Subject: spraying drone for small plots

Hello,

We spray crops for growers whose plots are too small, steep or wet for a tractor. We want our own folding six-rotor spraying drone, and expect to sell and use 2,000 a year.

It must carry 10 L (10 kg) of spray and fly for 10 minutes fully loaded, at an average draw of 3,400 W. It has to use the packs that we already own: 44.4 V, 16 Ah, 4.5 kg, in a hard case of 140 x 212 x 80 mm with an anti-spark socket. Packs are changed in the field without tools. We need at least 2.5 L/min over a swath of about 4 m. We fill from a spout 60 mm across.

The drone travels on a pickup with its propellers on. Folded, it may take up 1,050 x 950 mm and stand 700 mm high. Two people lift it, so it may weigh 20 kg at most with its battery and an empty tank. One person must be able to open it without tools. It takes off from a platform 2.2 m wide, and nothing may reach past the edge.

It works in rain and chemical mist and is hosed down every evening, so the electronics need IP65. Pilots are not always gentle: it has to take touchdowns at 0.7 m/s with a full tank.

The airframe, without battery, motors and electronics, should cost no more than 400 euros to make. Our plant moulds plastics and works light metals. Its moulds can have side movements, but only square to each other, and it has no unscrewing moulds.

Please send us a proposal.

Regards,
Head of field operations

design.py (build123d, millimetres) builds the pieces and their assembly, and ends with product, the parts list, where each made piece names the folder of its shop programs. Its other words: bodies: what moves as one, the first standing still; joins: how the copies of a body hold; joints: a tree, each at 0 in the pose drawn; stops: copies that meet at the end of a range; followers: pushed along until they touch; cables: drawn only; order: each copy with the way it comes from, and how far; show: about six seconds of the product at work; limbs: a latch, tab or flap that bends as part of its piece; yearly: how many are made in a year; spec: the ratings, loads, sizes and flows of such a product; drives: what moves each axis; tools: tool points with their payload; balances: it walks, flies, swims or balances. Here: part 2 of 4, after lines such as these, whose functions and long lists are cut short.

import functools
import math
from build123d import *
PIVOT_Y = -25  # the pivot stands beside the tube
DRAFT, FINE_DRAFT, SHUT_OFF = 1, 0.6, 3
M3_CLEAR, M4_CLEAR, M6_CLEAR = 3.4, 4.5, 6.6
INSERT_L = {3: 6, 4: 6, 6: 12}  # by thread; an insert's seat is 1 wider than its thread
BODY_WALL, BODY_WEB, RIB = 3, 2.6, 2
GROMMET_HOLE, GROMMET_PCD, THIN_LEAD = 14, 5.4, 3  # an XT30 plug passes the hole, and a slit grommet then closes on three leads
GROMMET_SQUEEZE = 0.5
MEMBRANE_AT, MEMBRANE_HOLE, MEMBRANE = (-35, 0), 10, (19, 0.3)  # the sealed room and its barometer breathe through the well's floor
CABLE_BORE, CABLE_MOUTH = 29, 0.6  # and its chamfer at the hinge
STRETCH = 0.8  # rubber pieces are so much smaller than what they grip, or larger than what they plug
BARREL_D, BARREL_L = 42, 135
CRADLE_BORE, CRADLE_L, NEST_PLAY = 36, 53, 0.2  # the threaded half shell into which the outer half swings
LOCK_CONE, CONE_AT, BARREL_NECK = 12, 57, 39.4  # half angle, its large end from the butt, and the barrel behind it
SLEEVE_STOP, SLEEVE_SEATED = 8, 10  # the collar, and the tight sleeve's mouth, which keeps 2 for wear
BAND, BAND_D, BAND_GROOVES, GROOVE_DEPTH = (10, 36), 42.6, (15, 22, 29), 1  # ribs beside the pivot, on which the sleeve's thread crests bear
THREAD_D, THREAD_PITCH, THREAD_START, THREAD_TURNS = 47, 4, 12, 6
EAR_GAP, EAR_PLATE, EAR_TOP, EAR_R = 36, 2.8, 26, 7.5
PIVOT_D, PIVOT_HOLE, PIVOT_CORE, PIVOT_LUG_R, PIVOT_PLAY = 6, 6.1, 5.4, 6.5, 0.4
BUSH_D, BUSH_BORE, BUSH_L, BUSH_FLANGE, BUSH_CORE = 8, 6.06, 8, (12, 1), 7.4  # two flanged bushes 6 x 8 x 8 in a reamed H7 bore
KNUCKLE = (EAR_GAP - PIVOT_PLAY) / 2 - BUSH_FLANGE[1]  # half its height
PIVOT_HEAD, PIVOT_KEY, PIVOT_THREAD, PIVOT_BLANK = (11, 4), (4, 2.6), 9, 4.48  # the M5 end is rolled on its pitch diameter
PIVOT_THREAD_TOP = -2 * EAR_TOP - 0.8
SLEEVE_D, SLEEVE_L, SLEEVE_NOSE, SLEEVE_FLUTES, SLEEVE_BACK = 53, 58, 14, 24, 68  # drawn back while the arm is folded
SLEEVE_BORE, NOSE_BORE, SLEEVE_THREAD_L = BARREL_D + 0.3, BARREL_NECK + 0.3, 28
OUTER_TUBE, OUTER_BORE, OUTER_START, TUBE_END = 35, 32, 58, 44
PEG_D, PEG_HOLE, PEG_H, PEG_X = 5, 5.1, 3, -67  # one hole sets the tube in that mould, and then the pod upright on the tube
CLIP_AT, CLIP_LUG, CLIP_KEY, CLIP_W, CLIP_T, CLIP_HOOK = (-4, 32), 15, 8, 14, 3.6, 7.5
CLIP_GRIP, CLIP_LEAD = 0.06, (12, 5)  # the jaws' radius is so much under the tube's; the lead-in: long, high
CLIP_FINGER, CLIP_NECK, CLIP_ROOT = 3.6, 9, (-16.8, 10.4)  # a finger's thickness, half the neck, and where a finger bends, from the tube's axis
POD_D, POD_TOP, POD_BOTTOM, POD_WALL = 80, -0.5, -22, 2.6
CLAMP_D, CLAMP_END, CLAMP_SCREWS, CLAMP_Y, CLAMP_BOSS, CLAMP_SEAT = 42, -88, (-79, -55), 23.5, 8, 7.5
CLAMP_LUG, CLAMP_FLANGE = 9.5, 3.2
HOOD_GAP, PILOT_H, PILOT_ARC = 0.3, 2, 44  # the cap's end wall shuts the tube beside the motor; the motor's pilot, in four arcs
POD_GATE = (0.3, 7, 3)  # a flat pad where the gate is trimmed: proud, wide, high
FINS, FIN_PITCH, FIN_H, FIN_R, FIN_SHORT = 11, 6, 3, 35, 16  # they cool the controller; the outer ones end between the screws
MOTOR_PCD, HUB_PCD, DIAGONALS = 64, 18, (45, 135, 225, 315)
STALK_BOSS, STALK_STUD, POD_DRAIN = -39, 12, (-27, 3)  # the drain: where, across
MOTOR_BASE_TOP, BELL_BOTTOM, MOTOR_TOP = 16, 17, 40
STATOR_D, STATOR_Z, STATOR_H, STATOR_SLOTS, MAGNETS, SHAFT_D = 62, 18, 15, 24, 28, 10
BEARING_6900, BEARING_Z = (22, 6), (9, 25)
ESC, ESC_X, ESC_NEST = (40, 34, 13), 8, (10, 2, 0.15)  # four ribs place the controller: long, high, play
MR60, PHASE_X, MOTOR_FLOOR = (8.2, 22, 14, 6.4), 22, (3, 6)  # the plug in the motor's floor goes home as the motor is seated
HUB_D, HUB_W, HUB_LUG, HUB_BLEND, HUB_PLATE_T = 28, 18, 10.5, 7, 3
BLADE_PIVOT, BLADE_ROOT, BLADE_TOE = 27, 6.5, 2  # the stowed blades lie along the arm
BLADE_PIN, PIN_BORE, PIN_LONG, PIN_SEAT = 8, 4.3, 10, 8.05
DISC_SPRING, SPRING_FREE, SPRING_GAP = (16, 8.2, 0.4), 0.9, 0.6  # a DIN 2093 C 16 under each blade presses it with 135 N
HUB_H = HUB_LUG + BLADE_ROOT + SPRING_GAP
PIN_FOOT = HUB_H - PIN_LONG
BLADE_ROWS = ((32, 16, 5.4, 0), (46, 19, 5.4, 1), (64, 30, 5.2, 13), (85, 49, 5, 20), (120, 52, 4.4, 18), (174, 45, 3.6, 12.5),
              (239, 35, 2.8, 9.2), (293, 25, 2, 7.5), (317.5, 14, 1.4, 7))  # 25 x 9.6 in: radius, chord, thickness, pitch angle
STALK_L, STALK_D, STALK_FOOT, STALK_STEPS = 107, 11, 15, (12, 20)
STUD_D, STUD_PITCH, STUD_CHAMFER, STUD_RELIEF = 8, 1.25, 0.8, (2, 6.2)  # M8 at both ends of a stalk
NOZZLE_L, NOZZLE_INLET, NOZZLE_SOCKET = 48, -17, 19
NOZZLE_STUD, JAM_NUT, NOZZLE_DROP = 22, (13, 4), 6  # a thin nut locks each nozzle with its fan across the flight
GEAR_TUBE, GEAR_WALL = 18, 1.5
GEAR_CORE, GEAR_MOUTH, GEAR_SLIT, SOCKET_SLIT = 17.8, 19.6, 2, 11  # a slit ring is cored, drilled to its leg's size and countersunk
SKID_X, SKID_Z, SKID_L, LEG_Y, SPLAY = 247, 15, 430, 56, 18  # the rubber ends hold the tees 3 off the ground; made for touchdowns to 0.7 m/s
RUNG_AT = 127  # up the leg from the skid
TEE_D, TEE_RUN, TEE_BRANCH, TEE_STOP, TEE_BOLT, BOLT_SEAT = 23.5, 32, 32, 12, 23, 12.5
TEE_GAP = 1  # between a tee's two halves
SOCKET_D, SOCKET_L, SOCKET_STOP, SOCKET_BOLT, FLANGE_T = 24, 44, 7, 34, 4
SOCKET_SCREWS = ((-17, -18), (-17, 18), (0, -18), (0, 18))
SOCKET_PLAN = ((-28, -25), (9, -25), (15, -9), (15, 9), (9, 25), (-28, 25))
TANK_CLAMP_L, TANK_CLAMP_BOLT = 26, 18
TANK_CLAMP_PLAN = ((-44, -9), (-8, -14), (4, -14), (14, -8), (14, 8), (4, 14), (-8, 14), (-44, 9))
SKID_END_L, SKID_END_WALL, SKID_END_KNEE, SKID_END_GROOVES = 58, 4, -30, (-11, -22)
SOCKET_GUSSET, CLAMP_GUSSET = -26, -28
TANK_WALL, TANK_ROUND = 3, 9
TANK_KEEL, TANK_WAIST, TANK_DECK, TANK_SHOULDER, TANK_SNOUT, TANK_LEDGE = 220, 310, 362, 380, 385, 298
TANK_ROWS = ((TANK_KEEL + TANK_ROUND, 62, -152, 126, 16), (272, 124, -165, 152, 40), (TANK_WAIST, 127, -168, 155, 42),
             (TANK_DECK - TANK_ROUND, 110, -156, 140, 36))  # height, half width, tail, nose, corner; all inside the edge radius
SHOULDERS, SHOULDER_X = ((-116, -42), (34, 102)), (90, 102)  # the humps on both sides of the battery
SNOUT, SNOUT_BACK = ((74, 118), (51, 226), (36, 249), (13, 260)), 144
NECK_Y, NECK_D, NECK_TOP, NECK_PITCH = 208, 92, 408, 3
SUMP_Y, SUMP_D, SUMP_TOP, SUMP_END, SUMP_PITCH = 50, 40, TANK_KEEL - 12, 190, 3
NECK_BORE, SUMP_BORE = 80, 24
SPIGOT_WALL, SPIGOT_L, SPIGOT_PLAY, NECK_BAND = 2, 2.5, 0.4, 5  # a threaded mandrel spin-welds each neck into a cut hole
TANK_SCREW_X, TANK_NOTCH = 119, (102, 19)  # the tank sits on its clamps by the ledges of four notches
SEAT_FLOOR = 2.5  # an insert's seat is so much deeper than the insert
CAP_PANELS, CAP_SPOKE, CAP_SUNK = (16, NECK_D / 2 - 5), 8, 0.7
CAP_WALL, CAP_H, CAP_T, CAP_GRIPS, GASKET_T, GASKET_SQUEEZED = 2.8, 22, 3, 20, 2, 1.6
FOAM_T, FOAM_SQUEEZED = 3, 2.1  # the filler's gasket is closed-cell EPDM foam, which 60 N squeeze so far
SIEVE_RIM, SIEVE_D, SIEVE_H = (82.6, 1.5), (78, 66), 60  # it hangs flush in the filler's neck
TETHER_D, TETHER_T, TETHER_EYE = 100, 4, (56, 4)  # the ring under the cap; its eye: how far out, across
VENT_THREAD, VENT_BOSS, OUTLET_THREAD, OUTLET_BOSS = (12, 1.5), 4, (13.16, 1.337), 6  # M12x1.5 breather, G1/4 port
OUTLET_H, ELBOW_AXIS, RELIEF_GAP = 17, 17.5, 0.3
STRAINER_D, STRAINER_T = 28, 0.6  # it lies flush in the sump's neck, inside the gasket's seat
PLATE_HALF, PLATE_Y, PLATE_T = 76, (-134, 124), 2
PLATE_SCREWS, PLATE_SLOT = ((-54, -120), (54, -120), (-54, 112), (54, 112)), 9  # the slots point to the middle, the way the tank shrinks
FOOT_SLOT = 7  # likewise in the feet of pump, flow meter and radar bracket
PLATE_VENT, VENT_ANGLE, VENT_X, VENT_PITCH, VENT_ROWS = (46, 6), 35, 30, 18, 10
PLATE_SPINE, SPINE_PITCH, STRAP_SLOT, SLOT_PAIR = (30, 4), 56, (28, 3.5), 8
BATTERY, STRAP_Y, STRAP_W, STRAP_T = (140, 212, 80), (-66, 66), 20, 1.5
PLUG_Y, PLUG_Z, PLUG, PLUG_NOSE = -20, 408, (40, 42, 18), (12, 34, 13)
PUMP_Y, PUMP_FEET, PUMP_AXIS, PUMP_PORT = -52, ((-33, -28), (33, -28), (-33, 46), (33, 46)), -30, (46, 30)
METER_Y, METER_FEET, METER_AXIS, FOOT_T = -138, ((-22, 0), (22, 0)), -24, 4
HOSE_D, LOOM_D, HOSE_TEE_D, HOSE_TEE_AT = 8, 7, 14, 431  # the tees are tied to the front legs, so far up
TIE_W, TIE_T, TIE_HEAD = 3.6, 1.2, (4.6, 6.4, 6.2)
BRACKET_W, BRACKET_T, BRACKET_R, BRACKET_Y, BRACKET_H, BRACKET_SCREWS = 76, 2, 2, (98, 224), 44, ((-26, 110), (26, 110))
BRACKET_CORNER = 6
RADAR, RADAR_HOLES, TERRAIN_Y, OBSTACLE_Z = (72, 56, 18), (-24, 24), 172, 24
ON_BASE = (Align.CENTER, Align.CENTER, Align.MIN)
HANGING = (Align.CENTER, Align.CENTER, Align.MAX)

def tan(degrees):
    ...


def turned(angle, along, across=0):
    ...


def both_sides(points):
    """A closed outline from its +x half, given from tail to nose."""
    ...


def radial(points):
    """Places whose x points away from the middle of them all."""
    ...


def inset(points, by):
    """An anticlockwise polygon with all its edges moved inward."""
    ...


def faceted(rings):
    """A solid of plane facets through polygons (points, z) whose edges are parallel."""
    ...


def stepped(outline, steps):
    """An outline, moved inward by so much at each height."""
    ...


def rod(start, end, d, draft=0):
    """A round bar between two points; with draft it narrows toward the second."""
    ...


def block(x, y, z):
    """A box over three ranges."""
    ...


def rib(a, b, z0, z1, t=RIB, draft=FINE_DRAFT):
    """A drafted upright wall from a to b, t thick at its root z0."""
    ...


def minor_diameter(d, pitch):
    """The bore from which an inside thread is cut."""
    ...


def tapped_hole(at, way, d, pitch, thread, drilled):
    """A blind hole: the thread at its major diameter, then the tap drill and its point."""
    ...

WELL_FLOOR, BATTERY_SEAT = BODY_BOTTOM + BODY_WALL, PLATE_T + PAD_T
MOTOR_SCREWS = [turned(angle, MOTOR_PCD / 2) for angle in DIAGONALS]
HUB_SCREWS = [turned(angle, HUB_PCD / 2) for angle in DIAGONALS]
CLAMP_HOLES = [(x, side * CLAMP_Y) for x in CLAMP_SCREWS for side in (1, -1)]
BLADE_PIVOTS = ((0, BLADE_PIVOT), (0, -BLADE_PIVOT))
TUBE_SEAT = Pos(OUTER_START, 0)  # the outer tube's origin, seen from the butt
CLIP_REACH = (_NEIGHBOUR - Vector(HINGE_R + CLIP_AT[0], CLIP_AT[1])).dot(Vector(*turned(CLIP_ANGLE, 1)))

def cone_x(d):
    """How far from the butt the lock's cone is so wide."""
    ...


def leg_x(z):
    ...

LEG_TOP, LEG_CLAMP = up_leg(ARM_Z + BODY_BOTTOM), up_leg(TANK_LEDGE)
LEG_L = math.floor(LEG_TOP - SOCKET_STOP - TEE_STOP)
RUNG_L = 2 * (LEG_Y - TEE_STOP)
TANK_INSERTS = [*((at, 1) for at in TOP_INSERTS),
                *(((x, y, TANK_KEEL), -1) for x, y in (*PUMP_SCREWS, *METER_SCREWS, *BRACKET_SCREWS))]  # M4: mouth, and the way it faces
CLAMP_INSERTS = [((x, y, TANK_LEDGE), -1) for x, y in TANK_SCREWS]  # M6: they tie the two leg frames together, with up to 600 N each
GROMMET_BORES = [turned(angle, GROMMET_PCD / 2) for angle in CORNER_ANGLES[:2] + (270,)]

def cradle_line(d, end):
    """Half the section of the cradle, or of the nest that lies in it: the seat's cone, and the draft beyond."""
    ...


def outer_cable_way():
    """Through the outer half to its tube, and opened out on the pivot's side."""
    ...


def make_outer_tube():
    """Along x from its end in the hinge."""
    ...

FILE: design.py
@functools.cache
def outer_hinge_moulding():
    """Along x from the butt."""
    r, band, neck, step, (near, far) = BARREL_D / 2, BAND_D / 2, BARREL_NECK / 2, CRADLE_L + 1, BAND
    with BuildPart() as rebate:  # where the spigot lies when the arm is straight
        with BuildSketch():
            Polygon(*cradle_line(CRADLE_BORE - NEST_PLAY, step), (step + 2.5, r + 1), (0, r + 1), align=None)
        revolve(axis=Axis.X)
        split(bisect_by=Plane.XZ.offset(0.2), keep=Keep.BOTTOM)
    with BuildPart() as grooves:  # they run out toward top and bottom
        root = band - GROOVE_DEPTH + 8
        with BuildSketch(), Locations(*((x, 0) for x in BAND_GROOVES)):
            Polygon((-0.8, root), (0.8, root), (2.4, root + 2), (-2.4, root + 2), align=None)
        revolve(axis=Axis.X)
    with BuildPart() as knuckle:
        add(rod((0, PIVOT_Y, 0), (0, PIVOT_Y, KNUCKLE), 2 * PIVOT_LUG_R, FINE_DRAFT))
        add(rib((3.5, PIVOT_Y), (3.5, -12), 0, KNUCKLE, 5.6))
        mirror(about=Plane.XY)
    with BuildPart() as half:
        with BuildSketch():
            Polygon((0, 0), (0, r), (near - 1, r), (near, band), (far, band), (far + 1, r), (CONE_AT, r), (cone_x(BARREL_NECK), neck),
                    (BARREL_L - 0.6, neck), (BARREL_L, neck - 0.6), (BARREL_L, 0), align=None)
        revolve(axis=Axis.X)
        add([rebate.part, Pos(0, 8) * grooves.part], mode=Mode.SUBTRACT)
        add(knuckle.part)
        add([outer_cable_way(), TUBE_SEAT * make_outer_tube(), rod((OUTER_START, 0, 0), (BARREL_L, 0, 0), OUTER_BORE)], mode=Mode.SUBTRACT)
        add([rod((0, PIVOT_Y, way * KNUCKLE), (0, PIVOT_Y, 0), BUSH_CORE, DRAFT) for way in (1, -1)], mode=Mode.SUBTRACT)
        add([rod((0, PIVOT_Y, way * KNUCKLE), (0, PIVOT_Y, way * (KNUCKLE - 1)), BUSH_D + 0.8, 45) for way in (1, -1)], mode=Mode.SUBTRACT)
    return half.part


def make_outer_hinge_half():
    """It has its tube's origin."""
    with BuildPart() as half:
        with Locations((-OUTER_START, 0)):
            add(outer_hinge_moulding())
        with Locations((-OUTER_START, PIVOT_Y)):
            Cylinder(BUSH_D / 2, EAR_GAP, mode=Mode.SUBTRACT)
    return half.part


def sleeve_bore():
    """Diameters and depths behind the sleeve's thread: its run-out, the plain bore, the cone and the nose."""
    run_out = SLEEVE_THREAD_L + 1.5 * THREAD_PITCH
    return [(minor_diameter(THREAD_D, THREAD_PITCH), run_out), (SLEEVE_BORE, run_out + 1),
            *((d, cone_x(d) - SLEEVE_SEATED) for d in (SLEEVE_BORE, NOSE_BORE)), (NOSE_BORE, SLEEVE_L + 1)]


def locking_sleeve_moulding():
    r, knee, core, nose = SLEEVE_D / 2, SLEEVE_L - SLEEVE_NOSE, SLEEVE_BORE / 2 - 0.1, NOSE_BORE / 2
    (_, start), (_, end) = sleeve_bore()[2:4]
    with BuildPart() as sleeve:
        with BuildSketch(Plane.XZ):
            Polygon((core, 0), (r, 0), (r - knee * tan(DRAFT), knee), (nose + 2.6, SLEEVE_L), (nose - 0.4, SLEEVE_L), (nose - 0.3, end),
                    (core - start * tan(FINE_DRAFT), start), align=None)
        revolve()
        with PolarLocations(0, SLEEVE_FLUTES):
            add(rod((r + 0.9, 0, 9), (r + 0.9, 0, SLEEVE_L), 3.6, -DRAFT), mode=Mode.SUBTRACT)
    return sleeve.part


def make_locking_sleeve():
    major, minor = THREAD_D / 2, minor_diameter(THREAD_D, THREAD_PITCH) / 2
    with BuildPart() as sleeve:
        add(locking_sleeve_moulding())
        with BuildSketch(Plane.XZ):
            Polygon((0, 0), (major + 0.2, 0), (major, 0.2), (major, SLEEVE_THREAD_L), (minor, SLEEVE_THREAD_L),
                    *((d / 2, z) for d, z in sleeve_bore()), (0, SLEEVE_L + 1), align=None)
        revolve(mode=Mode.SUBTRACT)
    return sleeve.part


def clip_profile(less):
    """The clip's outline and its window, with all walls thinner by less on either side."""
    s, jaw, fork, web, (long, high) = CLIP_REACH - CLIP_GRIP, OUTER_TUBE / 2 - CLIP_GRIP, CLIP_LUG + 0.05, CLIP_KEY + CLIP_T, CLIP_LEAD
    r, back = jaw + less, jaw + CLIP_FINGER - less
    neck, (cos, sin) = s - jaw - CLIP_FINGER, turned(math.degrees(math.acos(CLIP_HOOK / jaw)), 1)
    hook, heel, root = (s + r * cos, r * sin), (s + back * cos, back * sin), (s - math.sqrt(back ** 2 - CLIP_NECK ** 2), CLIP_NECK)
    with BuildSketch() as profile:
        with BuildLine():
            RadiusArc((s - r, 0), hook, r)
            tip = hook[0] + long - less
            Polyline(hook, (hook[0] + 1, hook[1]), (tip + 1, hook[1] + high), (tip - 0.2, heel[1] + high - 0.6), heel)  # the lead-in
            RadiusArc(heel, root, -back)
            Polyline(root, (neck - 3, CLIP_NECK - less), (web + 2, fork + CLIP_T - less), (less - 6, fork + CLIP_T - less), (less - 6, fork + less),
                     (CLIP_KEY + less, fork + less), (CLIP_KEY + less, 0), (s - r, 0))
        make_face()
        mirror(about=Plane.XZ)
    with BuildSketch() as window:
        half = [(web, fork), (neck - 3, CLIP_NECK - 3.2), (neck, CLIP_NECK - 3.2)]
        Polygon(*inset([*((x, -y) for x, y in half), *reversed(half)], -less), align=None)
        fillet(window.vertices(), 1.2)
    return profile.sketch, window.sketch


@functools.cache
def stowage_clip_moulding():
    """Lying on its side: x toward the neighbour's tube, y along its bolt."""
    middle, face = clip_profile(0), [Pos(0, 0, CLIP_W / 2) * sketch for sketch in clip_profile(CLIP_W / 2 * tan(DRAFT))]
    with BuildPart() as clip:
        loft([middle[0], face[0]], ruled=True)
        loft([middle[1], face[1]], ruled=True, mode=Mode.SUBTRACT)
        window = middle[1].bounding_box()
        add(rib((window.min.X - 1, 0), (window.max.X + 1, 0), 0, CLIP_W / 2, 2.4, DRAFT))
        mirror(about=Plane.XY)
    return clip.part


def make_stowage_clip():
    with BuildPart() as clip:
        add(stowage_clip_moulding())
        Cylinder(M4_CLEAR / 2, 4 * CLIP_LUG, rotation=(90, 0, 0), mode=Mode.SUBTRACT)
    return clip.part


def pivot_bolt_profile(tip):
    """Half its section from the head to the point, the M5 end with the radius tip."""
    (head, high), r, end = PIVOT_HEAD, PIVOT_D / 2, -2 * EAR_TOP - PIVOT_THREAD
    neck = [(r, -2 * EAR_TOP), (2.5, -2 * EAR_TOP), (PIVOT_BLANK / 2, -2 * EAR_TOP - 0.5), (PIVOT_BLANK / 2, PIVOT_THREAD_TOP)]
    rolled = [(tip, PIVOT_THREAD_TOP)] if tip > PIVOT_BLANK / 2 else []
    return [(0, high), (head / 2 - 0.6, high), (head / 2, high - 0.6), (head / 2, 0), (r, 0), *neck, *rolled, (tip, end), (0, end)]


def make_pivot_bolt():
    with BuildPart() as bolt:
        with BuildSketch(Plane.XZ):
            Polygon(*pivot_bolt_profile(2.5), align=None)
        revolve()
        with BuildSketch(Plane.XY.offset(PIVOT_HEAD[1])):
            RegularPolygon(PIVOT_KEY[0] / 2, 6, major_radius=False)
        extrude(amount=-PIVOT_KEY[1], mode=Mode.SUBTRACT)
    return bolt.part


# ================================================================ rotor units
def clamp_limits(side):
    """The room between a clamp half's joint face and its two drafted ends: side -1 is the pod's, 1 the cap's."""
    face, end = -side * POD_TOP, -POD_D / 2 + 6
    return stepped([(CLAMP_END, -30), (end, -30), (end, 30), (CLAMP_END, 30)], ((0, face), (25 * tan(SHUT_OFF), face + side * 25)))


def clamp_shell(side):
    """Half of the tube clamp with its flanges and lugs."""
    face = -side * POD_TOP
    lug = CLAMP_SEAT if side > 0 else face - CLAMP_LUG
    with BuildPart() as shell:
        add(rod((CLAMP_END - 1, 0, 0), (0, 0, 0), CLAMP_D))
        add(clamp_limits(side), mode=Mode.INTERSECT)
        x0, x1, y = CLAMP_SCREWS[0], CLAMP_SCREWS[1], CLAMP_Y + CLAMP_BOSS / 2 - 1
        add(stepped([(x0, -y), (x1, -y), (x1, y), (x0, y)], ((0, face), (0.2, face + side * CLAMP_FLANGE))))
        add([rod((*at, face), (*at, lug), CLAMP_BOSS, 2) for at in CLAMP_HOLES])
        if side > 0:  # a band over each pair of screws
            add([rod((x - 3, 0, 0), (x + 3, 0, 0), CLAMP_D + 3) & rib((x, 4 - CLAMP_Y), (x, CLAMP_Y - 4), lug, CLAMP_D / 2 + 2, 4, 2)
                 for x in CLAMP_SCREWS])
    return shell.part


@functools.cache
def motor_pod_casting():
    r, floor = POD_D / 2, POD_BOTTOM + POD_WALL
    with BuildPart() as pod:
        with BuildSketch(Plane.XZ) as section:
            Polygon((0, POD_TOP), (r, POD_TOP), (r - 0.5, POD_BOTTOM), (0, POD_BOTTOM), align=None)
            fillet(section.vertices().group_by(Axis.Y)[0].sort_by(Axis.X)[-1], 3)
        revolve()
        add([clamp_shell(-1), block((r - 1, r + POD_GATE[0]), (-POD_GATE[1] / 2, POD_GATE[1] / 2), (POD_TOP - POD_GATE[2], POD_TOP))])
        with BuildPart(mode=Mode.SUBTRACT) as room:
            add(rod((0, 0, POD_TOP), (0, 0, floor), POD_D - 2 * POD_WALL + 0.6, 2.4))
            fillet(room.edges().sort_by(Axis.Z)[0], 1.2)
            add([rod((*at, POD_TOP), (*at, floor), 8.4, -2.4) for at in MOTOR_SCREWS], mode=Mode.SUBTRACT)
            add([Rot(0, 0, angle) * rib((MOTOR_PCD / 2, 0), (r, 0), floor, POD_TOP, 5.5, 2.4) for angle in DIAGONALS], mode=Mode.SUBTRACT)
        add(rod((0, 0, POD_BOTTOM), (0, 0, STALK_BOSS), STALK_FOOT + 1.2, 2))
        for x in ((i - FINS // 2) * FIN_PITCH for i in range(FINS)):
            half = math.sqrt(FIN_R ** 2 - x ** 2) if abs(x) < FIN_SHORT else FIN_SHORT
            add(rib((x, -half), (x, half), POD_BOTTOM, POD_BOTTOM - FIN_H, RIB, 5))
        add(rod((0, 0, STALK_BOSS), (0, 0, STALK_BOSS + STALK_STUD + 4), STUD_D - 1.7, 3), mode=Mode.SUBTRACT)  # cored for the tap drill
        add(rod((CLAMP_END, 0, 0), (-TUBE_END, 0, 0), OUTER_TUBE), mode=Mode.SUBTRACT)
        add(rod((-TUBE_END, 0, 0), (-r + 8, 0, 0), CABLE_BORE + 2), mode=Mode.SUBTRACT)
        seat, (long, high, play) = -OUTER_TUBE / 2, ESC_NEST
        add([rod((PEG_X, 0, seat - 1), (PEG_X, 0, seat), PEG_D), rod((PEG_X, 0, seat), (PEG_X, 0, seat + PEG_H), PEG_D, 2)])
        for angle, reach in zip(range(0, 360, 90), (*ESC[:2], *ESC[:2])):
            x = reach / 2 + play + RIB / 2
            add(Pos(ESC_X, 0) * Rot(0, 0, angle) * rib((x, -long / 2), (x, long / 2), floor, floor + high, RIB, 8))
    return pod.part


def make_motor_pod():
    with BuildPart() as pod:
        add(motor_pod_casting())
        with Locations(*MOTOR_SCREWS):
            Cylinder(M4_CLEAR / 2, 30, align=HANGING, mode=Mode.SUBTRACT)
        with Locations(*CLAMP_HOLES):
            Cylinder(1.5, CLAMP_LUG + 1, align=HANGING, mode=Mode.SUBTRACT)  # M3
        add(tapped_hole((0, 0, STALK_BOSS), (0, 0, 1), STUD_D, STUD_PITCH, STALK_STUD + 2, STALK_STUD + 4.5), mode=Mode.SUBTRACT)
        with Locations((POD_DRAIN[0], 0, POD_BOTTOM)):
            Cylinder(POD_DRAIN[1] / 2, POD_WALL, align=ON_BASE, mode=Mode.SUBTRACT)
    return pod.part


@functools.cache
def clamp_cap_casting():
    with BuildPart() as cap:
        add(clamp_shell(1))
        outside, inside = (rod((0, 0, -1), (0, 0, CLAMP_D), POD_D + 2 * gap, -2) for gap in (HOOD_GAP, HOOD_GAP + POD_WALL))
        add([outside, rod((CLAMP_END, 0, 0), (0, 0, 0), OUTER_TUBE) - inside], mode=Mode.SUBTRACT)
    return cap.part


def make_clamp_cap():
    with BuildPart() as cap:
        add(clamp_cap_casting())
        with Locations(*CLAMP_HOLES):
            Cylinder(M3_CLEAR / 2, 2 * CLAMP_SEAT, mode=Mode.SUBTRACT)
    return cap.part


def hub_plan():
    with BuildSketch() as plan:
        SlotCenterToCenter(2 * BLADE_PIVOT, HUB_W, rotation=90)
        Circle(HUB_D / 2)
        fillet([v for v in plan.vertices() if 1 < abs(v.Y) < HUB_D / 2], HUB_BLEND)
    return plan.sketch


def make_propeller_hub():
    with BuildPart() as hub:
        extrude(hub_plan(), amount=HUB_LUG)
        Cylinder(HUB_D / 2, HUB_H, align=ON_BASE)
        Cylinder(SHAFT_D / 2, HUB_H, align=ON_BASE, mode=Mode.SUBTRACT)
        with Locations(*HUB_SCREWS):
            Cylinder(M3_CLEAR / 2, HUB_H, align=ON_BASE, mode=Mode.SUBTRACT)
        with Locations(*BLADE_PIVOTS):
            Cylinder(2, HUB_H, align=ON_BASE, mode=Mode.SUBTRACT)  # M4
        add([rod((*at, PIN_FOOT), (*at, HUB_LUG), PIN_SEAT) for at in BLADE_PIVOTS], mode=Mode.SUBTRACT)
    return hub.part


def make_hub_plate():
    with BuildPart() as plate:
        with BuildSketch():
            add(hub_plan())
            with Locations(*HUB_SCREWS):
                Circle(M3_CLEAR / 2, mode=Mode.SUBTRACT)
            with Locations(*BLADE_PIVOTS):
                Circle(M4_CLEAR / 2, mode=Mode.SUBTRACT)
        extrude(amount=HUB_PLATE_T)
    return plate.part


def make_nozzle_stalk():
    foot, stud, (wide, root), (land, waist) = STALK_FOOT / 2, STUD_D / 2, STUD_RELIEF, STALK_STEPS
    upper, lower = ([(0, long), (stud - STUD_CHAMFER, long), (stud, long - STUD_CHAMFER), (stud, wide), (root / 2, wide), (root / 2, 0),
                     (foot, 0), (foot, -land), (STALK_D / 2, -waist)] for long in (STALK_STUD, NOZZLE_STUD))
    with BuildPart() as stalk:
        with BuildSketch(Plane.XZ):
            Polygon(*upper, *((x, -STALK_L - z) for x, z in reversed(lower)), align=None)
        revolve()
    return stalk.part


# ================================================================ landing gear
def gear_tube(length, holes):
    """Along z, with M3 clearance holes (height, angle from x)."""
    with BuildPart() as tube:
        with BuildSketch():
            Circle(GEAR_TUBE / 2)
            Circle(GEAR_TUBE / 2 - GEAR_WALL, mode=Mode.SUBTRACT)
        extrude(amount=length)
        add([rod((*turned(angle, -20), z), (*turned(angle, 20), z), M3_CLEAR) for z, angle in holes], mode=Mode.SUBTRACT)
    return tube.part


LEG_HOLES = [(TEE_BOLT - TEE_STOP, 0), (RUNG_AT - TEE_STOP, 0), (LEG_CLAMP - TANK_CLAMP_BOLT - TEE_STOP, 90), (LEG_TOP - SOCKET_BOLT - TEE_STOP, 90)]
RUNG_HOLES = [(TEE_BOLT - TEE_STOP, 0), (RUNG_L - TEE_BOLT + TEE_STOP, 0)]
SKID_HOLES = [(SKID_L / 2 - LEG_Y, 0), (SKID_L / 2 + LEG_Y, 0)]


def make_leg():
    return gear_tube(LEG_L, LEG_HOLES)


def make_rung():
    return gear_tube(RUNG_L, RUNG_HOLES)


def make_skid():
    return gear_tube(SKID_L, SKID_HOLES)


def tee_limits():
    """The room between a tee half's joint face and its three drafted ends."""
    plan, high = [(-TEE_RUN / 2, -TEE_D), (TEE_RUN / 2, -TEE_D), (TEE_RUN / 2, TEE_BRANCH), (-TEE_RUN / 2, TEE_BRANCH)], BOLT_SEAT + 1
    return stepped(plan, ((0, TEE_GAP / 2), (high * tan(SHUT_OFF), TEE_GAP / 2 + high)))


def make_tee():
    """One half; the bolts draw two of them onto the tubes."""
    r = GEAR_TUBE / 2
    with BuildPart() as tee:
        Cylinder(TEE_D / 2, TEE_RUN + 2, rotation=(0, 90, 0))
        add(rod((0, 0, 0), (0, TEE_BRANCH + 1, 0), TEE_D - 0.2))
        add([rod((0, y, 0), (0, y, BOLT_SEAT), 8.4, 3) for y in (0, TEE_BOLT)])
        add(tee_limits(), mode=Mode.INTERSECT)
        Cylinder(r, TEE_RUN + 2, rotation=(0, 90, 0), mode=Mode.SUBTRACT)
        beyond_stop = rib((0, TEE_STOP), (0, 2 * TEE_BRANCH), r, 0, TEE_D, -DRAFT)
        add(rod((0, 0, 0), (0, TEE_BRANCH + 1, 0), GEAR_TUBE) & beyond_stop, mode=Mode.SUBTRACT)
        with Locations((0, 0), (0, TEE_BOLT)):
            Cylinder(M3_CLEAR / 2, 2 * BOLT_SEAT, mode=Mode.SUBTRACT)
    return tee.part


LEVEL = Rot(0, SPLAY, 0)  # the level plane, seen from a leg


def flanged_ring(length, bolt, plan, gusset):
    """A ring round a leg (z) that hangs from a level flange; all its walls are drafted along the leg."""
    top = 16
    with BuildPart() as part:
        with BuildSketch(Plane.XY.offset(top)) as outline:
            Polygon(*plan, align=None)
            fillet(outline.vertices(), 5)
        extrude(amount=-2 * top, taper=DRAFT)
        add(LEVEL * block((-80, 80), (-60, 60), (-FLANGE_T, 20)), mode=Mode.INTERSECT)
        add(rod((0, 0, top), (0, 0, -length), SOCKET_D + 1, FINE_DRAFT))
        add(rib((0, -BOLT_SEAT - 0.4), (0, BOLT_SEAT + 0.4), 0.4 / tan(FINE_DRAFT) - bolt, -length, 7.5))  # seats of the cross bolt
        slope = Plane((gusset, 0, -gusset * tan(SPLAY) - FLANGE_T), z_dir=(length, 0, -gusset - SOCKET_D / 2))
        add(rib((0, 0), (gusset, 0), top, -length, 3.4) & slope * block((-90, 90), (-90, 90), (0, 90)))
        add(LEVEL * block((-80, 80), (-60, 60), (0, 60)), mode=Mode.SUBTRACT)
    return part.part


def leg_bore(top, mouth, slit_end):
    """The cored bore for a leg, and the slit that the cross bolt closes."""
    return [rod((0, 0, mouth), (0, 0, top), GEAR_CORE, FINE_DRAFT), rib((0, 0), (SOCKET_D, 0), mouth, slit_end, GEAR_SLIT)]


def drilled_ring(moulding, mouth, top, bolt, screws, clear):
    r, lead = GEAR_TUBE / 2, (GEAR_MOUTH - GEAR_TUBE) / 2
    with BuildPart() as part:
        add(moulding)
        with BuildSketch(Plane.XZ):
            Polygon((0, mouth), (r + lead, mouth), (r, mouth + lead), (r, top), (0, top + r * tan(31)), align=None)
        revolve(mode=Mode.SUBTRACT)
        add([LEVEL * rod((*at, 0), (*at, -FLANGE_T - 0.5), clear) for at in screws], mode=Mode.SUBTRACT)
        add(rod((0, -20, -bolt), (0, 20, -bolt), M3_CLEAR), mode=Mode.SUBTRACT)
    return part.part


SOCKET_RING = (-SOCKET_L, -SOCKET_STOP, SOCKET_BOLT, SOCKET_SCREWS, M4_CLEAR)  # the bore from, to; the cross bolt; the flange's holes
TANK_RING = (-TANK_CLAMP_L, 4, TANK_CLAMP_BOLT, [(TANK_SCREW_X - leg_x(TANK_LEDGE), 0)], M6_CLEAR)


def leg_socket_moulding():
    with BuildPart() as socket:
        add(flanged_ring(SOCKET_L, SOCKET_BOLT, SOCKET_PLAN, SOCKET_GUSSET))
        add(leg_bore(-SOCKET_STOP, -SOCKET_L, -SOCKET_SLIT), mode=Mode.SUBTRACT)
        add(rod((0, 0, -SOCKET_STOP), (0, 0, 8), GEAR_TUBE - 1.6, FINE_DRAFT), mode=Mode.SUBTRACT)
    return socket.part


def make_leg_socket():
    return drilled_ring(leg_socket_moulding(), *SOCKET_RING)


def tank_clamp_moulding():
    with BuildPart() as clamp:
        add(flanged_ring(TANK_CLAMP_L, TANK_CLAMP_BOLT, TANK_CLAMP_PLAN, CLAMP_GUSSET))
        add(leg_bore(TANK_RING[1], -TANK_CLAMP_L, TANK_RING[1]), mode=Mode.SUBTRACT)
    return clamp.part


def make_tank_clamp():
    return drilled_ring(tank_clamp_moulding(), *TANK_RING)


def make_skid_end():
    r, bore, mouth = SKID_Z, (GEAR_TUBE - STRETCH) / 2, SKID_END_WALL - SKID_END_L
    with BuildPart() as end:
        with BuildSketch(Plane.XZ) as section:
            Polygon((0, 0), (bore, 0), (bore, mouth + 2), (bore + 1, mouth), (bore + 2.4, mouth), (r, SKID_END_KNEE), (r, SKID_END_WALL),
                    (0, SKID_END_WALL), align=None)
            fillet(section.vertices().group_by(Axis.Y)[-1].sort_by(Axis.X)[-1], 8)
            with Locations(*((r + 0.6, z) for z in SKID_END_GROOVES)):
                Circle(1.3, mode=Mode.SUBTRACT)
        revolve()
    return end.part


# ================================================================ tank and what it carries
def rounded(core, by):
    return core.solid().offset_3d(None, by, kind=Kind.ARC)


@functools.cache
def tank_skin(wall=0):
    """The tank's outer body or, with wall, the room inside it."""
    r, (notch_x, notch_half) = TANK_ROUND, TANK_NOTCH
    hull = faceted([(both_sides([(w - c, y0), (w, y0 + c), (w, y1 - c), (w - c, y1)]), z) for z, w, y0, y1, c in TANK_ROWS])
    snout = stepped(both_sides(SNOUT), ((4, 236), (0, TANK_WAIST), (5, TANK_SNOUT - r)))
    snout = snout.split(Plane((0, SNOUT[-1][1], TANK_WAIST - 6), z_dir=(0, -1, 2)), keep=Keep.TOP)
    snout = snout.split(Plane((0, SNOUT_BACK, TANK_SNOUT - r), z_dir=(0, 5, -1)), keep=Keep.TOP)
    (x0, x1), low, high = SHOULDER_X, TANK_WAIST + 18, TANK_SHOULDER - r
    lumps = [faceted([([(x0 - 3, y0 - 8), (x1 + 15, y0 - 8), (x1 + 15, y1 + 8), (x0 - 3, y1 + 8)], low),
                      ([(x0, y0), (x1, y0), (x1, y1), (x0, y1)], high)])
             for y0, y1 in SHOULDERS]
    lumps = [rounded(lump, r - wall) for lump in lumps]
    solids = [rounded(hull, r - wall), rounded(snout, r - wall), *lumps, *(lump.mirror(Plane.YZ) for lump in lumps)]
    notch = stepped([(notch_x, -notch_half), (180, -notch_half), (180, notch_half), (notch_x, notch_half)],
                    ((-4 - wall, 210), (-wall, TANK_LEDGE + wall)))
    notch = notch.fillet(6 + wall, notch.edges())
    reach = BATTERY[0] / 2 + 2
    groove = rounded(block((-reach, reach), (-STRAP_W / 2, STRAP_W / 2), (TANK_DECK + 3.5, TANK_DECK + 30)), 6 + wall)
    with BuildPart() as skin:
        add(solids)
        with BuildSketch(Plane.XZ.offset(-SUMP_Y)):
            foot, ease = SUMP_D / 2 + 1, 0.42 * wall
            Polygon((0, SUMP_TOP + wall), (foot - ease, SUMP_TOP + wall), (foot + 17 - ease, TANK_KEEL + 5 + wall), (0, TANK_KEEL + 5 + wall),
                    align=None)
        revolve(axis=Axis((0, SUMP_Y, 0), (0, 0, 1)))
        add([Rot(0, 0, angle) * Pos(0, y) * notch for angle in (0, 180) for y in (-LEG_Y, LEG_Y)], mode=Mode.SUBTRACT)
        add([Pos(0, y) * groove for y in STRAP_Y], mode=Mode.SUBTRACT)
        for (x, y, z), way, d in (*((*seat, 4) for seat in TANK_INSERTS), *((*seat, 6) for seat in CLAMP_INSERTS)):  # the plastic coats each pin
            pin = rod((x, y, z + way), (x, y, z - way * (INSERT_L[d] + SEAT_FLOOR + wall)), d + 1 + 2 * wall)
            add(pin.fillet(wall - 0.1, [pin.edges().filter_by(GeomType.CIRCLE).sort_by(Axis.Z)[0 if way > 0 else -1]]) if wall else pin,
                mode=Mode.SUBTRACT)
    return skin.part


def neck_hole(bore):
    return bore + 2 * SPIGOT_WALL


@functools.cache
def make_tank():
    outside, room = tank_skin(), tank_skin(TANK_WALL)
    with BuildPart() as tank:
        add(outside)
        add(room, mode=Mode.SUBTRACT)
        add([rod((0, y, z - 2 * TANK_WALL), (0, y, z + 2 * TANK_WALL), neck_hole(bore))
             for y, z, bore in ((NECK_Y, TANK_SNOUT, NECK_BORE), (SUMP_Y, SUMP_TOP, SUMP_BORE))],
            mode=Mode.SUBTRACT)
    return tank.part


def neck(thread, pitch, bore, high, seat):
    """Its welded face on z = 0, the spigot below it; seat: the recess for a sieve in its mouth (across, deep)."""
    r, spigot, lead = thread / 2, (neck_hole(bore) - SPIGOT_PLAY) / 2, 0.65 * pitch
    with BuildPart() as part:
        with BuildSketch(Plane.XZ):
            Polygon((bore / 2, -SPIGOT_L), (spigot, -SPIGOT_L), (spigot, 0), (r, 0), (r, high - lead), (r - lead, high), (bore / 2, high), align=None)
        revolve()
        with Locations((0, 0, high)):
            Cylinder(seat[0] / 2, seat[1], align=HANGING, mode=Mode.SUBTRACT)
    return part.part


FILLER_NECK = (NECK_D, NECK_PITCH, NECK_BORE, NECK_TOP - TANK_SNOUT, (SIEVE_RIM[0] + 0.4, SIEVE_RIM[1]))
SUMP_NECK = (SUMP_D, SUMP_PITCH, SUMP_BORE, SUMP_TOP - SUMP_END, (STRAINER_D + 0.4, STRAINER_T))


def make_filler_neck():
    return neck(*FILLER_NECK)


def make_sump_neck():
    return neck(*SUMP_NECK)


def make_tether_ring():
    reach, eye = TETHER_EYE
    with BuildPart() as ring:
        with BuildSketch() as plan:
            Circle(TETHER_D / 2)
            SlotCenterPoint((0, reach / 2), (0, reach), eye + 2 * TETHER_T + 1)
            fillet([v for v in plan.vertices() if abs(v.X) < reach / 4 and 0 < v.Y < TETHER_D / 2], 3)
            Circle((NECK_D - STRETCH) / 2, mode=Mode.SUBTRACT)
            with Locations((0, reach)):
                Circle(eye / 2, mode=Mode.SUBTRACT)
        extrude(amount=TETHER_T)
    return ring.part


def cap_moulding(thread, pitch, high, grips, port, boss):
    """Mouth down, the sealing face on z = 0; the bore and the port are cored small."""
    r, core, mouth = thread / 2 + CAP_WALL, minor_diameter(thread, pitch) / 2 - 0.1, CAP_T - high
    with BuildPart() as cap:
        with BuildSketch(Plane.XZ) as section:
            Polygon((0, 0), (core + mouth * tan(FINE_DRAFT), 0), (core, mouth), (r, mouth), (r - high * tan(DRAFT), CAP_T), (0, CAP_T), align=None)
            fillet(section.vertices().group_by(Axis.Y)[-1].sort_by(Axis.X)[-1], 2.5)
        revolve()
        with PolarLocations(0, grips):
            add(rod((r + 0.3, 0, mouth), (r + 0.3, 0, 0), 4, DRAFT))
        add(rod((0, 0, CAP_T), (0, 0, CAP_T + boss), port + 7, 3))
        add(rod((0, 0, 0), (0, 0, CAP_T + boss), port - 2.2, DRAFT), mode=Mode.SUBTRACT)
    return cap.part


def threaded_cap(moulding, thread, pitch, high, port):
    """The thread ends in a relief, which holds the gasket."""
    r, relief, mouth = thread / 2, 1.5 * pitch, CAP_T - high
    with BuildPart() as cap:
        add(moulding)
        with BuildSketch(Plane.XZ):
            Polygon((0, -RELIEF_GAP), (r + 0.2, -RELIEF_GAP), (r + 0.2, -relief), (r, -relief), (r, mouth + 0.2), (r + 0.2, mouth), (0, mouth),
                    align=None)
        revolve(mode=Mode.SUBTRACT)
        Cylinder(port / 2, 20, mode=Mode.SUBTRACT)
    return cap.part


def filler_cap_moulding():
    with BuildPart() as cap:
        add(cap_moulding(NECK_D, NECK_PITCH, CAP_H, CAP_GRIPS, VENT_THREAD[0], VENT_BOSS))
        with BuildSketch(Plane.XY.offset(CAP_T)) as panels:  # four sunk panels between spokes
            Circle(CAP_PANELS[1])
            Circle(CAP_PANELS[0], mode=Mode.SUBTRACT)
            for angle in DIAGONALS[:2]:
                Rectangle(NECK_D, CAP_SPOKE, rotation=angle, mode=Mode.SUBTRACT)
            fillet(panels.vertices(), 3)
        extrude(amount=-CAP_SUNK, mode=Mode.SUBTRACT)
    return cap.part


def make_filler_cap():
    return threaded_cap(filler_cap_moulding(), NECK_D, NECK_PITCH, CAP_H, VENT_THREAD[0])


def outlet_cap_moulding():
    return cap_moulding(SUMP_D, SUMP_PITCH, OUTLET_H, CAP_GRIPS // 2, OUTLET_THREAD[0], OUTLET_BOSS)


def make_outlet_cap():
    return threaded_cap(outlet_cap_moulding(), SUMP_D, SUMP_PITCH, OUTLET_H, OUTLET_THREAD[0])


def flat_ring(outside, bore, thick):
    with BuildPart() as ring:
        Cylinder(outside / 2, thick, align=ON_BASE)
        Cylinder(bore / 2, thick, align=ON_BASE, mode=Mode.SUBTRACT)
    return ring.part

def make_filler_gasket():
    return flat_ring(NECK_D + 0.6, NECK_BORE - 1, FOAM_T)  # squeezed into the cap's relief


def make_outlet_gasket():
    return flat_ring(SUMP_D - 0.4, SUMP_BORE - 2, GASKET_T)  # seals between neck and cap, and holds the strainer's rim


def make_battery_plate():
    with BuildPart() as plate:
        with BuildSketch():
            with Locations((0, sum(PLATE_Y) / 2)):
                RectangleRounded(2 * PLATE_HALF, PLATE_Y[1] - PLATE_Y[0], 14)
            for side in (1, -1):
                with Locations((side * VENT_X, 0)), GridLocations(0, VENT_PITCH, 1, VENT_ROWS):
                    SlotOverall(*PLATE_VENT, rotation=side * VENT_ANGLE, mode=Mode.SUBTRACT)
            for across in (BATTERY[0] + STRAP_T, BATTERY[0] + STRAP_T - 2 * SLOT_PAIR):
                with GridLocations(across, STRAP_Y[1], 2, 3):
                    SlotOverall(*STRAP_SLOT, rotation=90, mode=Mode.SUBTRACT)
            with GridLocations(0, SPINE_PITCH, 1, 3):
                SlotOverall(*PLATE_SPINE, rotation=90, mode=Mode.SUBTRACT)
            with Locations(*radial(PLATE_SCREWS)):
                SlotOverall(PLATE_SLOT, M4_CLEAR, mode=Mode.SUBTRACT)
        extrude(amount=PLATE_T)
    return plate.part


def make_radar_bracket():
    """The upper face of its foot on z = 0."""
    (tail, nose), t = BRACKET_Y, BRACKET_T
    with BuildPart() as bracket:
        with BuildSketch(Plane.YZ) as section:
            Polygon((tail, 0), (tail, -t), (nose, -t), (nose, BRACKET_H), (nose - t, BRACKET_H), (nose - t, 0), align=None)
            fillet(section.vertices().sort_by_distance((nose, -t))[0], BRACKET_R + t)
            fillet(section.vertices().sort_by_distance((nose - t, 0))[0], BRACKET_R)
        extrude(amount=BRACKET_W / 2, both=True)
        fillet([e for e in bracket.edges() if abs(e.length - t) < 1e-6 and (e.center().Y < tail + 1 or e.center().Z > BRACKET_H - 1)], BRACKET_CORNER)
        with BuildSketch(), Locations(*BRACKET_SCREWS):
            SlotOverall(FOOT_SLOT, M4_CLEAR)
        extrude(amount=-t, mode=Mode.SUBTRACT)
        add([rod((x, TERRAIN_Y, 1), (x, TERRAIN_Y, -t), M3_CLEAR) for x in RADAR_HOLES], mode=Mode.SUBTRACT)
        add([rod((x, nose - t - 1, OBSTACLE_Z), (x, nose, OBSTACLE_Z), M3_CLEAR) for x in RADAR_HOLES], mode=Mode.SUBTRACT)
    return bracket.part


# ================================================================ bought parts
HEADS = {"ISO4762": {3: (5.5, 3, 2.5), 4: (7, 4, 3), 6: (10, 6, 5)}, "ISO7380": {3: (5.7, 1.65, 2), 4: (7.6, 2.2, 2.5), 6: (10.5, 3.3, 4)},
         "TAPPING": {2.9: (5.5, 2.4, 2)}}  # across, high, key
NUTS = {3: (5.5, 2.4, 4), 4: (7, 3.2, 5), 5: (8, 4.7, 6.2)}  # across flats, hexagon, over all


def make_screw(name):
    kind, size = name.split()
    d, length = map(float, size.lstrip("M").split("x"))
    head, high, key = HEADS[kind][d]
    cap, dome = ((head / 2, high - 0.3), (head / 2 - 0.3, high)), ((head / 2, 0.2 * high), (0.42 * head, 0.62 * high), (0.26 * head, high))
    crown = cap if kind == "ISO4762" else dome
    with BuildPart() as screw:
        with BuildSketch(Plane.XZ):
            Polygon((0, -length), (0.38 * d, -length), (d / 2, 0.12 * d - length), (d / 2, 0), (head / 2, 0), *crown, (0, high), align=None)
        revolve()
        with BuildSketch(Plane.XY.offset(high)):
            RegularPolygon(key / 2, 6, major_radius=False)
        extrude(amount=-0.55 * high, mode=Mode.SUBTRACT)
    return screw.part


def make_locknut(d):
    flats, hexagon, high = NUTS[d]
    with BuildPart() as nut:
        with BuildSketch():
            RegularPolygon(flats / 2, 6, major_radius=False)
        extrude(amount=hexagon)
        Cylinder(0.46 * flats, high, align=ON_BASE)
        Cylinder(d / 2, high, align=ON_BASE, mode=Mode.SUBTRACT)
    return nut.part


def make_jam_nut():
    with BuildPart() as nut:
        with BuildSketch():
            RegularPolygon(JAM_NUT[0] / 2, 6, major_radius=False)
            Circle(STUD_D / 2, mode=Mode.SUBTRACT)
        extrude(amount=JAM_NUT[1])
    return nut.part


def make_insert(d):
    with BuildPart() as insert:
        Cylinder((d + 1) / 2, INSERT_L[d], align=HANGING)
        Cylinder(d / 2, INSERT_L[d], align=HANGING, mode=Mode.SUBTRACT)
    return insert.part


def make_pivot_bush():
    """Its flange seats on z = 0."""
    (flange, thick), r, bore = BUSH_FLANGE, BUSH_D / 2, BUSH_BORE / 2
    with BuildPart() as bush:
        with BuildSketch(Plane.XZ):
            Polygon((bore, thick - BUSH_L), (r - 0.3, thick - BUSH_L), (r, thick - BUSH_L + 0.5), (r, 0), (flange / 2, 0), (flange / 2, thick - 0.3),
                    (flange / 2 - 0.3, thick), (bore + 0.3, thick), (bore, thick - 0.3), align=None)
        revolve()
    return bush.part


def make_blade_spring():
    outside, bore, t = DISC_SPRING
    with BuildPart() as disc:
        with BuildSketch(Plane.XZ):
            Polygon((bore / 2, 0), (outside / 2, SPRING_FREE - t), (outside / 2, SPRING_FREE), (bore / 2, t), align=None)
        revolve()
    return disc.part


def make_grommet():
    """Slit from the rim to each bore; the slits are shut when it sits in its hole."""
    neck = GROMMET_HOLE / 2 + GROMMET_SQUEEZE
    with BuildPart() as grommet:
        with BuildSketch(Plane.XZ):
            Polygon((0, -2), (neck + 2, -2), (neck + 2, 0), (neck, 0), (neck, BODY_WALL), (neck + 2, BODY_WALL), (neck + 1, BODY_WALL + 2),
                    (0, BODY_WALL + 2), align=None)
        revolve()
        with Locations(*GROMMET_BORES):
            Cylinder(THIN_LEAD / 2, 4 * BODY_WALL, mode=Mode.SUBTRACT)
    return grommet.part


def make_cable_tie(across, corner, bundle):
    """Drawn tight round a tube along z and a bundle on its +x side."""
    flat, reach = across / 2 - corner, (across + bundle) / 2
    lean = math.degrees(math.acos((corner - bundle / 2) / math.hypot(reach - flat, flat)) - math.atan2(flat, reach - flat))
    with BuildPart() as tie:
        with BuildSketch():
            for grow, mode in ((TIE_T, Mode.ADD), (0, Mode.SUBTRACT)):
                on_tube, on_bundle = Vector(flat, flat) + turned(lean, corner + grow), Vector(reach, 0) + turned(lean, bundle / 2 + grow)
                with BuildLine():
                    RadiusArc((reach + bundle / 2 + grow, 0), on_bundle, -bundle / 2 - grow)
                    Line(on_bundle, on_tube)
                    half = across / 2 + grow
                    RadiusArc(on_tube, (flat, half), -corner - grow)
                    RadiusArc((-flat, half), (-half, flat), -corner - grow)
                    if flat:
                        add([Line((flat, half), (-flat, half)), Line((-half, flat), (-half, 0))])
                    mirror(about=Plane.XZ)
                make_face(mode=mode)
        extrude(amount=TIE_W / 2, both=True)
        with Locations(Location((on_tube + on_bundle) / 2, lean)):
            Box(*TIE_HEAD, align=(Align.MIN, Align.CENTER, Align.CENTER))
    return tie.part


def make_o_ring(bore, cord):
    with BuildPart() as ring:
        Torus((bore + cord) / 2, cord / 2)
    return ring.part


def make_vent_membrane():
    with BuildPart() as membrane:
        Cylinder(MEMBRANE[0] / 2, MEMBRANE[1], align=ON_BASE)
    return membrane.part


def make_motor_base():
    r, seat, (low, high), (under, over) = POD_D / 2, BEARING_6900[0] / 2, BEARING_Z, MOTOR_FLOOR
    pilot, tip = r - POD_WALL + 0.1, POD_TOP - PILOT_H
    with BuildPart() as base:
        with BuildSketch(Plane.XZ):
            Polygon((seat + 3, under), (r - 3, under), (r - 3, POD_TOP), (r - 0.6, POD_TOP), (r, 0.4), (r, MOTOR_BASE_TOP), (r - 2, MOTOR_BASE_TOP),
                    (r - 2, over), (seat + 3, over), (seat + 3, high + 6), (seat, high + 6), (seat, high), (seat - 1.5, high),
                    (seat - 1.5, low + 6), (seat, low + 6), (seat, under), align=None)
        revolve()
        with BuildSketch(Plane.XZ) as lip:
            Polygon((pilot - 2, under), (pilot - 2, tip), (pilot - 0.6, tip), (pilot, tip + 0.6), (pilot, under), align=None)
        arc = revolve(lip.sketch, revolution_arc=PILOT_ARC, mode=Mode.PRIVATE)
        add([Rot(0, 0, angle - PILOT_ARC / 2) * arc for angle in range(0, 360, 90)])
        add([rod((*at, POD_TOP), (*at, 10), 9) for at in MOTOR_SCREWS])
        add([rod((*at, POD_TOP), (*at, 9), 4) for at in MOTOR_SCREWS], mode=Mode.SUBTRACT)
        add(Pos(PHASE_X, 0) * stepped(xt_outline(MR60), ((0, under), (0, over))), mode=Mode.SUBTRACT)
    return base.part


ESC_TOP = POD_BOTTOM + POD_WALL + ESC[2]


def make_speed_controller():
    with BuildPart() as controller:
        add(case(ESC))
        add(Pos(PHASE_X - ESC_X, 0, ESC[2]) * stepped(xt_outline(MR60, 0.8), ((0, -MR60[2] / 2), (0, -0.5), (-0.5, 0))), mode=Mode.SUBTRACT)
    return controller.part


def make_motor_stator():
    with BuildPart() as stator:
        with BuildSketch(Plane.XY.offset(STATOR_Z)):
            Circle(STATOR_D / 2)
            Circle(BEARING_6900[0] / 2 + 3, mode=Mode.SUBTRACT)
            with PolarLocations(STATOR_D / 2, STATOR_SLOTS, 180 / STATOR_SLOTS):
                Rectangle(4, 1.6, mode=Mode.SUBTRACT)
        extrude(amount=STATOR_H)
        with PolarLocations(STATOR_D / 2 - 7, STATOR_SLOTS):  # the coils' ends
            with Locations((0, 0, STATOR_Z + STATOR_H / 2)):
                Box(9, 4.4, STATOR_H + 5)
    return stator.part


def make_motor_bell():
    r, iron, gap = POD_D / 2, STATOR_D / 2 + 3.5, STATOR_D / 2 + 0.5
    with BuildPart() as bell:
        with BuildSketch(Plane.XZ):
            Polygon((0, BEARING_Z[0] - 3), (6.5, BEARING_Z[0] - 3), (6.5, BEARING_Z[0] - 0.1), (SHAFT_D / 2 - 0.02, BEARING_Z[0] - 0.1),
                    (SHAFT_D / 2 - 0.02, BEARING_Z[1] + 6.1), (6.5, BEARING_Z[1] + 6.1), (6.5, 32), (13, 32), (13, 37), (iron, 37),
                    (iron, BELL_BOTTOM), (r, BELL_BOTTOM), (r, MOTOR_TOP - 1.5), (r - 1.5, MOTOR_TOP), (SHAFT_D / 2 - 0.02, MOTOR_TOP),
                    (SHAFT_D / 2 - 0.02, MOTOR_TOP + 2.5), (SHAFT_D / 2 - 0.5, MOTOR_TOP + 3), (0, MOTOR_TOP + 3), align=None)
        revolve()
        with PolarLocations(gap + 1.8, MAGNETS):
            with Locations((0, 0, STATOR_Z + STATOR_H / 2)):
                Box(3.6, 6, STATOR_H)
        add([rod((*at, MOTOR_TOP), (*at, 32), 3) for at in HUB_SCREWS], mode=Mode.SUBTRACT)
    return bell.part


def case(size, radius=3):
    with BuildPart() as box:
        with BuildSketch():
            RectangleRounded(size[0], size[1], radius)
        extrude(amount=size[2])
        chamfer(box.faces().sort_by(Axis.Z)[-1].edges(), 1)
    return box.part


def blade_section(radius):
    """The aerofoil at that radius, between the rows on either side."""
    a, b = next((a, b) for a, b in zip(BLADE_ROWS, BLADE_ROWS[1:]) if radius <= b[0])
    chord, thick, pitch = (u + (v - u) * (radius - a[0]) / (b[0] - a[0]) for u, v in zip(a[1:], b[1:]))
    lift = min(pitch / 7, 1)
    points = []
    for t in (math.tau * i / 12 for i in range(13)):
        y, z = turned(pitch, chord * (math.cos(t) / 2 - 0.11 * lift),
                      thick / 2.2 * math.sin(t) * (1 + 0.45 * math.cos(t)) + 0.04 * lift * chord * math.sin(t) ** 2)
        points.append((radius - BLADE_PIVOT, y, BLADE_ROOT / 2 + z))
    return Wire([Edge.make_spline(half, parameters=list(range(7))) for half in (points[:7], points[6:])])


@functools.cache
def make_blade(hand):
    """Along +x from its pivot; hand 1 turns anticlockwise."""
    with BuildPart() as blade:
        if hand < 0:
            mirror(make_blade(1), about=Plane.XZ)
        else:
            Cylinder(HUB_W / 2 + 1.5, BLADE_ROOT, align=ON_BASE, rotation=(0, 0, 180))
            radii = (*range(BLADE_ROWS[0][0], int(BLADE_ROWS[-1][0]), 10), BLADE_ROWS[-1][0])
            add(Solid.make_loft([blade_section(radius) for radius in radii]))
            Cylinder(BLADE_PIN / 2 + 0.05, BLADE_ROOT, align=ON_BASE, mode=Mode.SUBTRACT)
    return blade.part


def make_nozzle_body():
    """Hangs from z = 0, with its anti-drip valve outward and its push-in inlet toward the arm's root."""
    with BuildPart() as nozzle:
        Cylinder(8.5, NOZZLE_L, align=HANGING)
        add([rod((NOZZLE_INLET, 0, 2), (NOZZLE_INLET, 0, -26), 14), rod((NOZZLE_INLET, 0, -25), (14, 0, -25), 12), rod((9, 0, -25), (22, 0, -25), 28),
             rod((22, 0, -25), (31, 0, -25), 15)])
        add([rod((9, y, z - 25), (21, y, z - 25), 3) for y, z in (turned(angle, 14) for angle in range(0, 360, 45))])
        add([rod((0, 0, 0), (0, 0, -NOZZLE_SOCKET), STUD_D), rod((NOZZLE_INLET, 0, 2), (NOZZLE_INLET, 0, -15), 8.2),
             rod((NOZZLE_INLET, 0, -15), (NOZZLE_INLET, 0, -25), 5), rod((NOZZLE_INLET, 0, -25), (8, 0, -25), 5.4),
             rod((0, 0, -25), (0, 0, -NOZZLE_L), 4.6)],
            mode=Mode.SUBTRACT)
    return nozzle.part


def make_nozzle_cap():
    with BuildPart() as cap:
        with Locations((0, 0, 6)):
            Cylinder(12, 17, align=HANGING)
            Box(4, 34, 14, align=HANGING)
        add(rod((0, 0, -11), (0, 0, -17), 9))
        add([rod((0, 0, 6), (0, 0, 0), 17), rod((0, 0, 0), (0, 0, -17), 1.6), block((-0.5, 0.5), (-5, 5), (-17, -15))], mode=Mode.SUBTRACT)
    return cap.part


def make_pump():
    """Hangs by its feet from z = 0: head to +y, finned motor to -y, ports to both sides."""
    (port_x, port_y), z = PUMP_PORT, PUMP_AXIS
    with BuildPart() as pump:
        with BuildSketch():
            with Locations((0, 10)):
                RectangleRounded(52, 88, 8)
        extrude(amount=-56)
        fillet(pump.faces().sort_by(Axis.Z)[0].edges(), 5)
        add(rod((0, 54, z), (0, 68, z), 42))
        add([rod((0, -34, z), (0, -68, z), 50), *(rod((0, y, z), (0, y - 2, z), 57) for y in range(-38, -68, -5))])
        add(rod((-port_x, port_y, z), (port_x, port_y, z), 19))
        for x, y in PUMP_FEET:
            add([rod((x, y, 0), (x, y, -FOOT_T), 12), block((x, x / 2), (y - 6, y + 6), (-FOOT_T, 0))])
        add([rod((x, y, -54), (x, y, -58), 6) for x in (-17, 17) for y in (-24, 10, 44)])
        with BuildSketch(), Locations(*radial(PUMP_FEET)):
            SlotOverall(FOOT_SLOT, M4_CLEAR)
        extrude(amount=-FOOT_T, mode=Mode.SUBTRACT)
        add([rod((-port_x, port_y, z), (-24, port_y, z), 12.2), rod((port_x, port_y, z), (24, port_y, z), 8.2),
             rod((-24, port_y, z), (24, port_y, z), 6)],
            mode=Mode.SUBTRACT)
        add([rod((0, -36, z), (0, -65, z), 44), rod((0, -36, z), (0, -10, z), 8.06), rod((0, -10, z), (0, 6, z), 26),
             rod((0, -2, z), (0, -2, -56), 2)],
            mode=Mode.SUBTRACT)
    return pump.part


def make_pump_rotor():
    """The motor's bell, its shaft and the eccentric that works the diaphragm."""
    with BuildPart() as rotor:
        add([rod((0, -36.2, 0), (0, -64, 0), 42), rod((0, -37, 0), (0, 4, 0), 8), rod((0, -9.8, 2), (0, 2, 2), 19)])
    return rotor.part


def make_flow_meter():
    """Hangs from z = 0: inlet below, an outlet to each side."""
    with BuildPart() as meter:
        with BuildSketch():
            SlotCenterToCenter(math.dist(*METER_FEET), 14)
        extrude(amount=-FOOT_T)
        add([rod((0, 0, 0), (0, 0, -34), 28), rod((0, 0, -34), (0, 0, -52), 14), rod((0, 0, METER_AXIS), (0, -22, METER_AXIS), 10),
             rod((-34, -22, METER_AXIS), (34, -22, METER_AXIS), 14)])
        with BuildSketch(), Locations(*METER_FEET):
            SlotOverall(FOOT_SLOT, M4_CLEAR)
        extrude(amount=-FOOT_T, mode=Mode.SUBTRACT)
        add([rod((0, 0, -52), (0, 0, -14), 8.2), rod((0, 0, METER_AXIS), (0, -22, METER_AXIS), 6),
             rod((-34, -22, METER_AXIS), (34, -22, METER_AXIS), 8.2)],
            mode=Mode.SUBTRACT)
    return meter.part


def make_hose_tee():
    with BuildPart() as tee:
        add([rod((0, -22, 0), (0, 22, 0), HOSE_TEE_D - 1), rod((0, 0, 8), (0, 0, -22), HOSE_TEE_D)])
        add([rod((0, -22, 0), (0, 22, 0), 8.2), rod((0, 0, 0), (0, 0, -22), 8)], mode=Mode.SUBTRACT)
    return tee.part


def make_outlet_elbow():
    """Its hexagon seats on z = 0, the thread points to -z, the hose goes in from +x."""
    with BuildPart() as elbow:
        with BuildSketch():
            RegularPolygon(8, 6, major_radius=False)
        extrude(amount=5.5)
        Cylinder(OUTLET_THREAD[0] / 2, 7, align=HANGING)
        add([rod((0, 0, 5.5), (0, 0, 28), 20), rod((0, 0, ELBOW_AXIS), (27, 0, ELBOW_AXIS), 19), rod((27, 0, ELBOW_AXIS), (30, 0, ELBOW_AXIS), 16)])
        add([rod((0, 0, -7), (0, 0, ELBOW_AXIS + 4), 8.4), rod((0, 0, ELBOW_AXIS), (7, 0, ELBOW_AXIS), 7),
             rod((7, 0, ELBOW_AXIS), (30, 0, ELBOW_AXIS), 12.2)],
            mode=Mode.SUBTRACT)
    return elbow.part


def make_strainer():
    with BuildPart() as strainer:
        Cylinder(STRAINER_D / 2, STRAINER_T, align=ON_BASE)
        with GridLocations(5.4, 5.4, 3, 3):
            Cylinder(2.2, STRAINER_T, align=ON_BASE, mode=Mode.SUBTRACT)
    return strainer.part


def make_filler_sieve():
    """Hangs by its rim, whose upper face is z = 0."""
    (rim, thick), (top, foot) = SIEVE_RIM, SIEVE_D
    with BuildPart() as sieve:
        with BuildSketch(Plane.XZ):
            Polygon((0, -SIEVE_H), (foot / 2, -SIEVE_H), (top / 2, -thick), (rim / 2, -thick), (rim / 2, 0), (top / 2 - 1, 0),
                    (foot / 2 - 1, 1 - SIEVE_H), (0, 1 - SIEVE_H), align=None)
        revolve()
        with Locations((0, 0, -SIEVE_H)), GridLocations(16, 16, 3, 3):
            Cylinder(6, 1, align=ON_BASE, mode=Mode.SUBTRACT)
    return sieve.part


def make_breather():
    with BuildPart() as vent:
        Cylinder(13, 5, align=ON_BASE)
        chamfer(vent.edges().sort_by(Axis.Z)[-1], 1)
        Cylinder(VENT_THREAD[0] / 2, 8, align=HANGING)
        Cylinder(1, 20, mode=Mode.SUBTRACT)
    return vent.part


def make_battery():
    with BuildPart() as pack:
        Box(*BATTERY, align=ON_BASE)
        fillet(pack.edges().filter_by(Axis.Y), 5)
        z = PLUG_Z - TANK_DECK - BATTERY_SEAT
        with Locations((BATTERY[0] / 2, PLUG_Y, z)):  # QS10 socket
            Box(*PLUG_NOSE, align=(Align.MAX, Align.CENTER, Align.CENTER), mode=Mode.SUBTRACT)
    return pack.part


def make_battery_plug():
    with BuildPart() as plug:
        with BuildSketch(Plane.YZ):
            RectangleRounded(*PLUG[1:], 5)
        extrude(amount=PLUG[0])
        deep, wide, high = PLUG_NOSE
        Box(deep, wide + 0.04, high + 0.04, align=(Align.MAX, Align.CENTER, Align.CENTER))  # its sprung contacts grip
    return plug.part
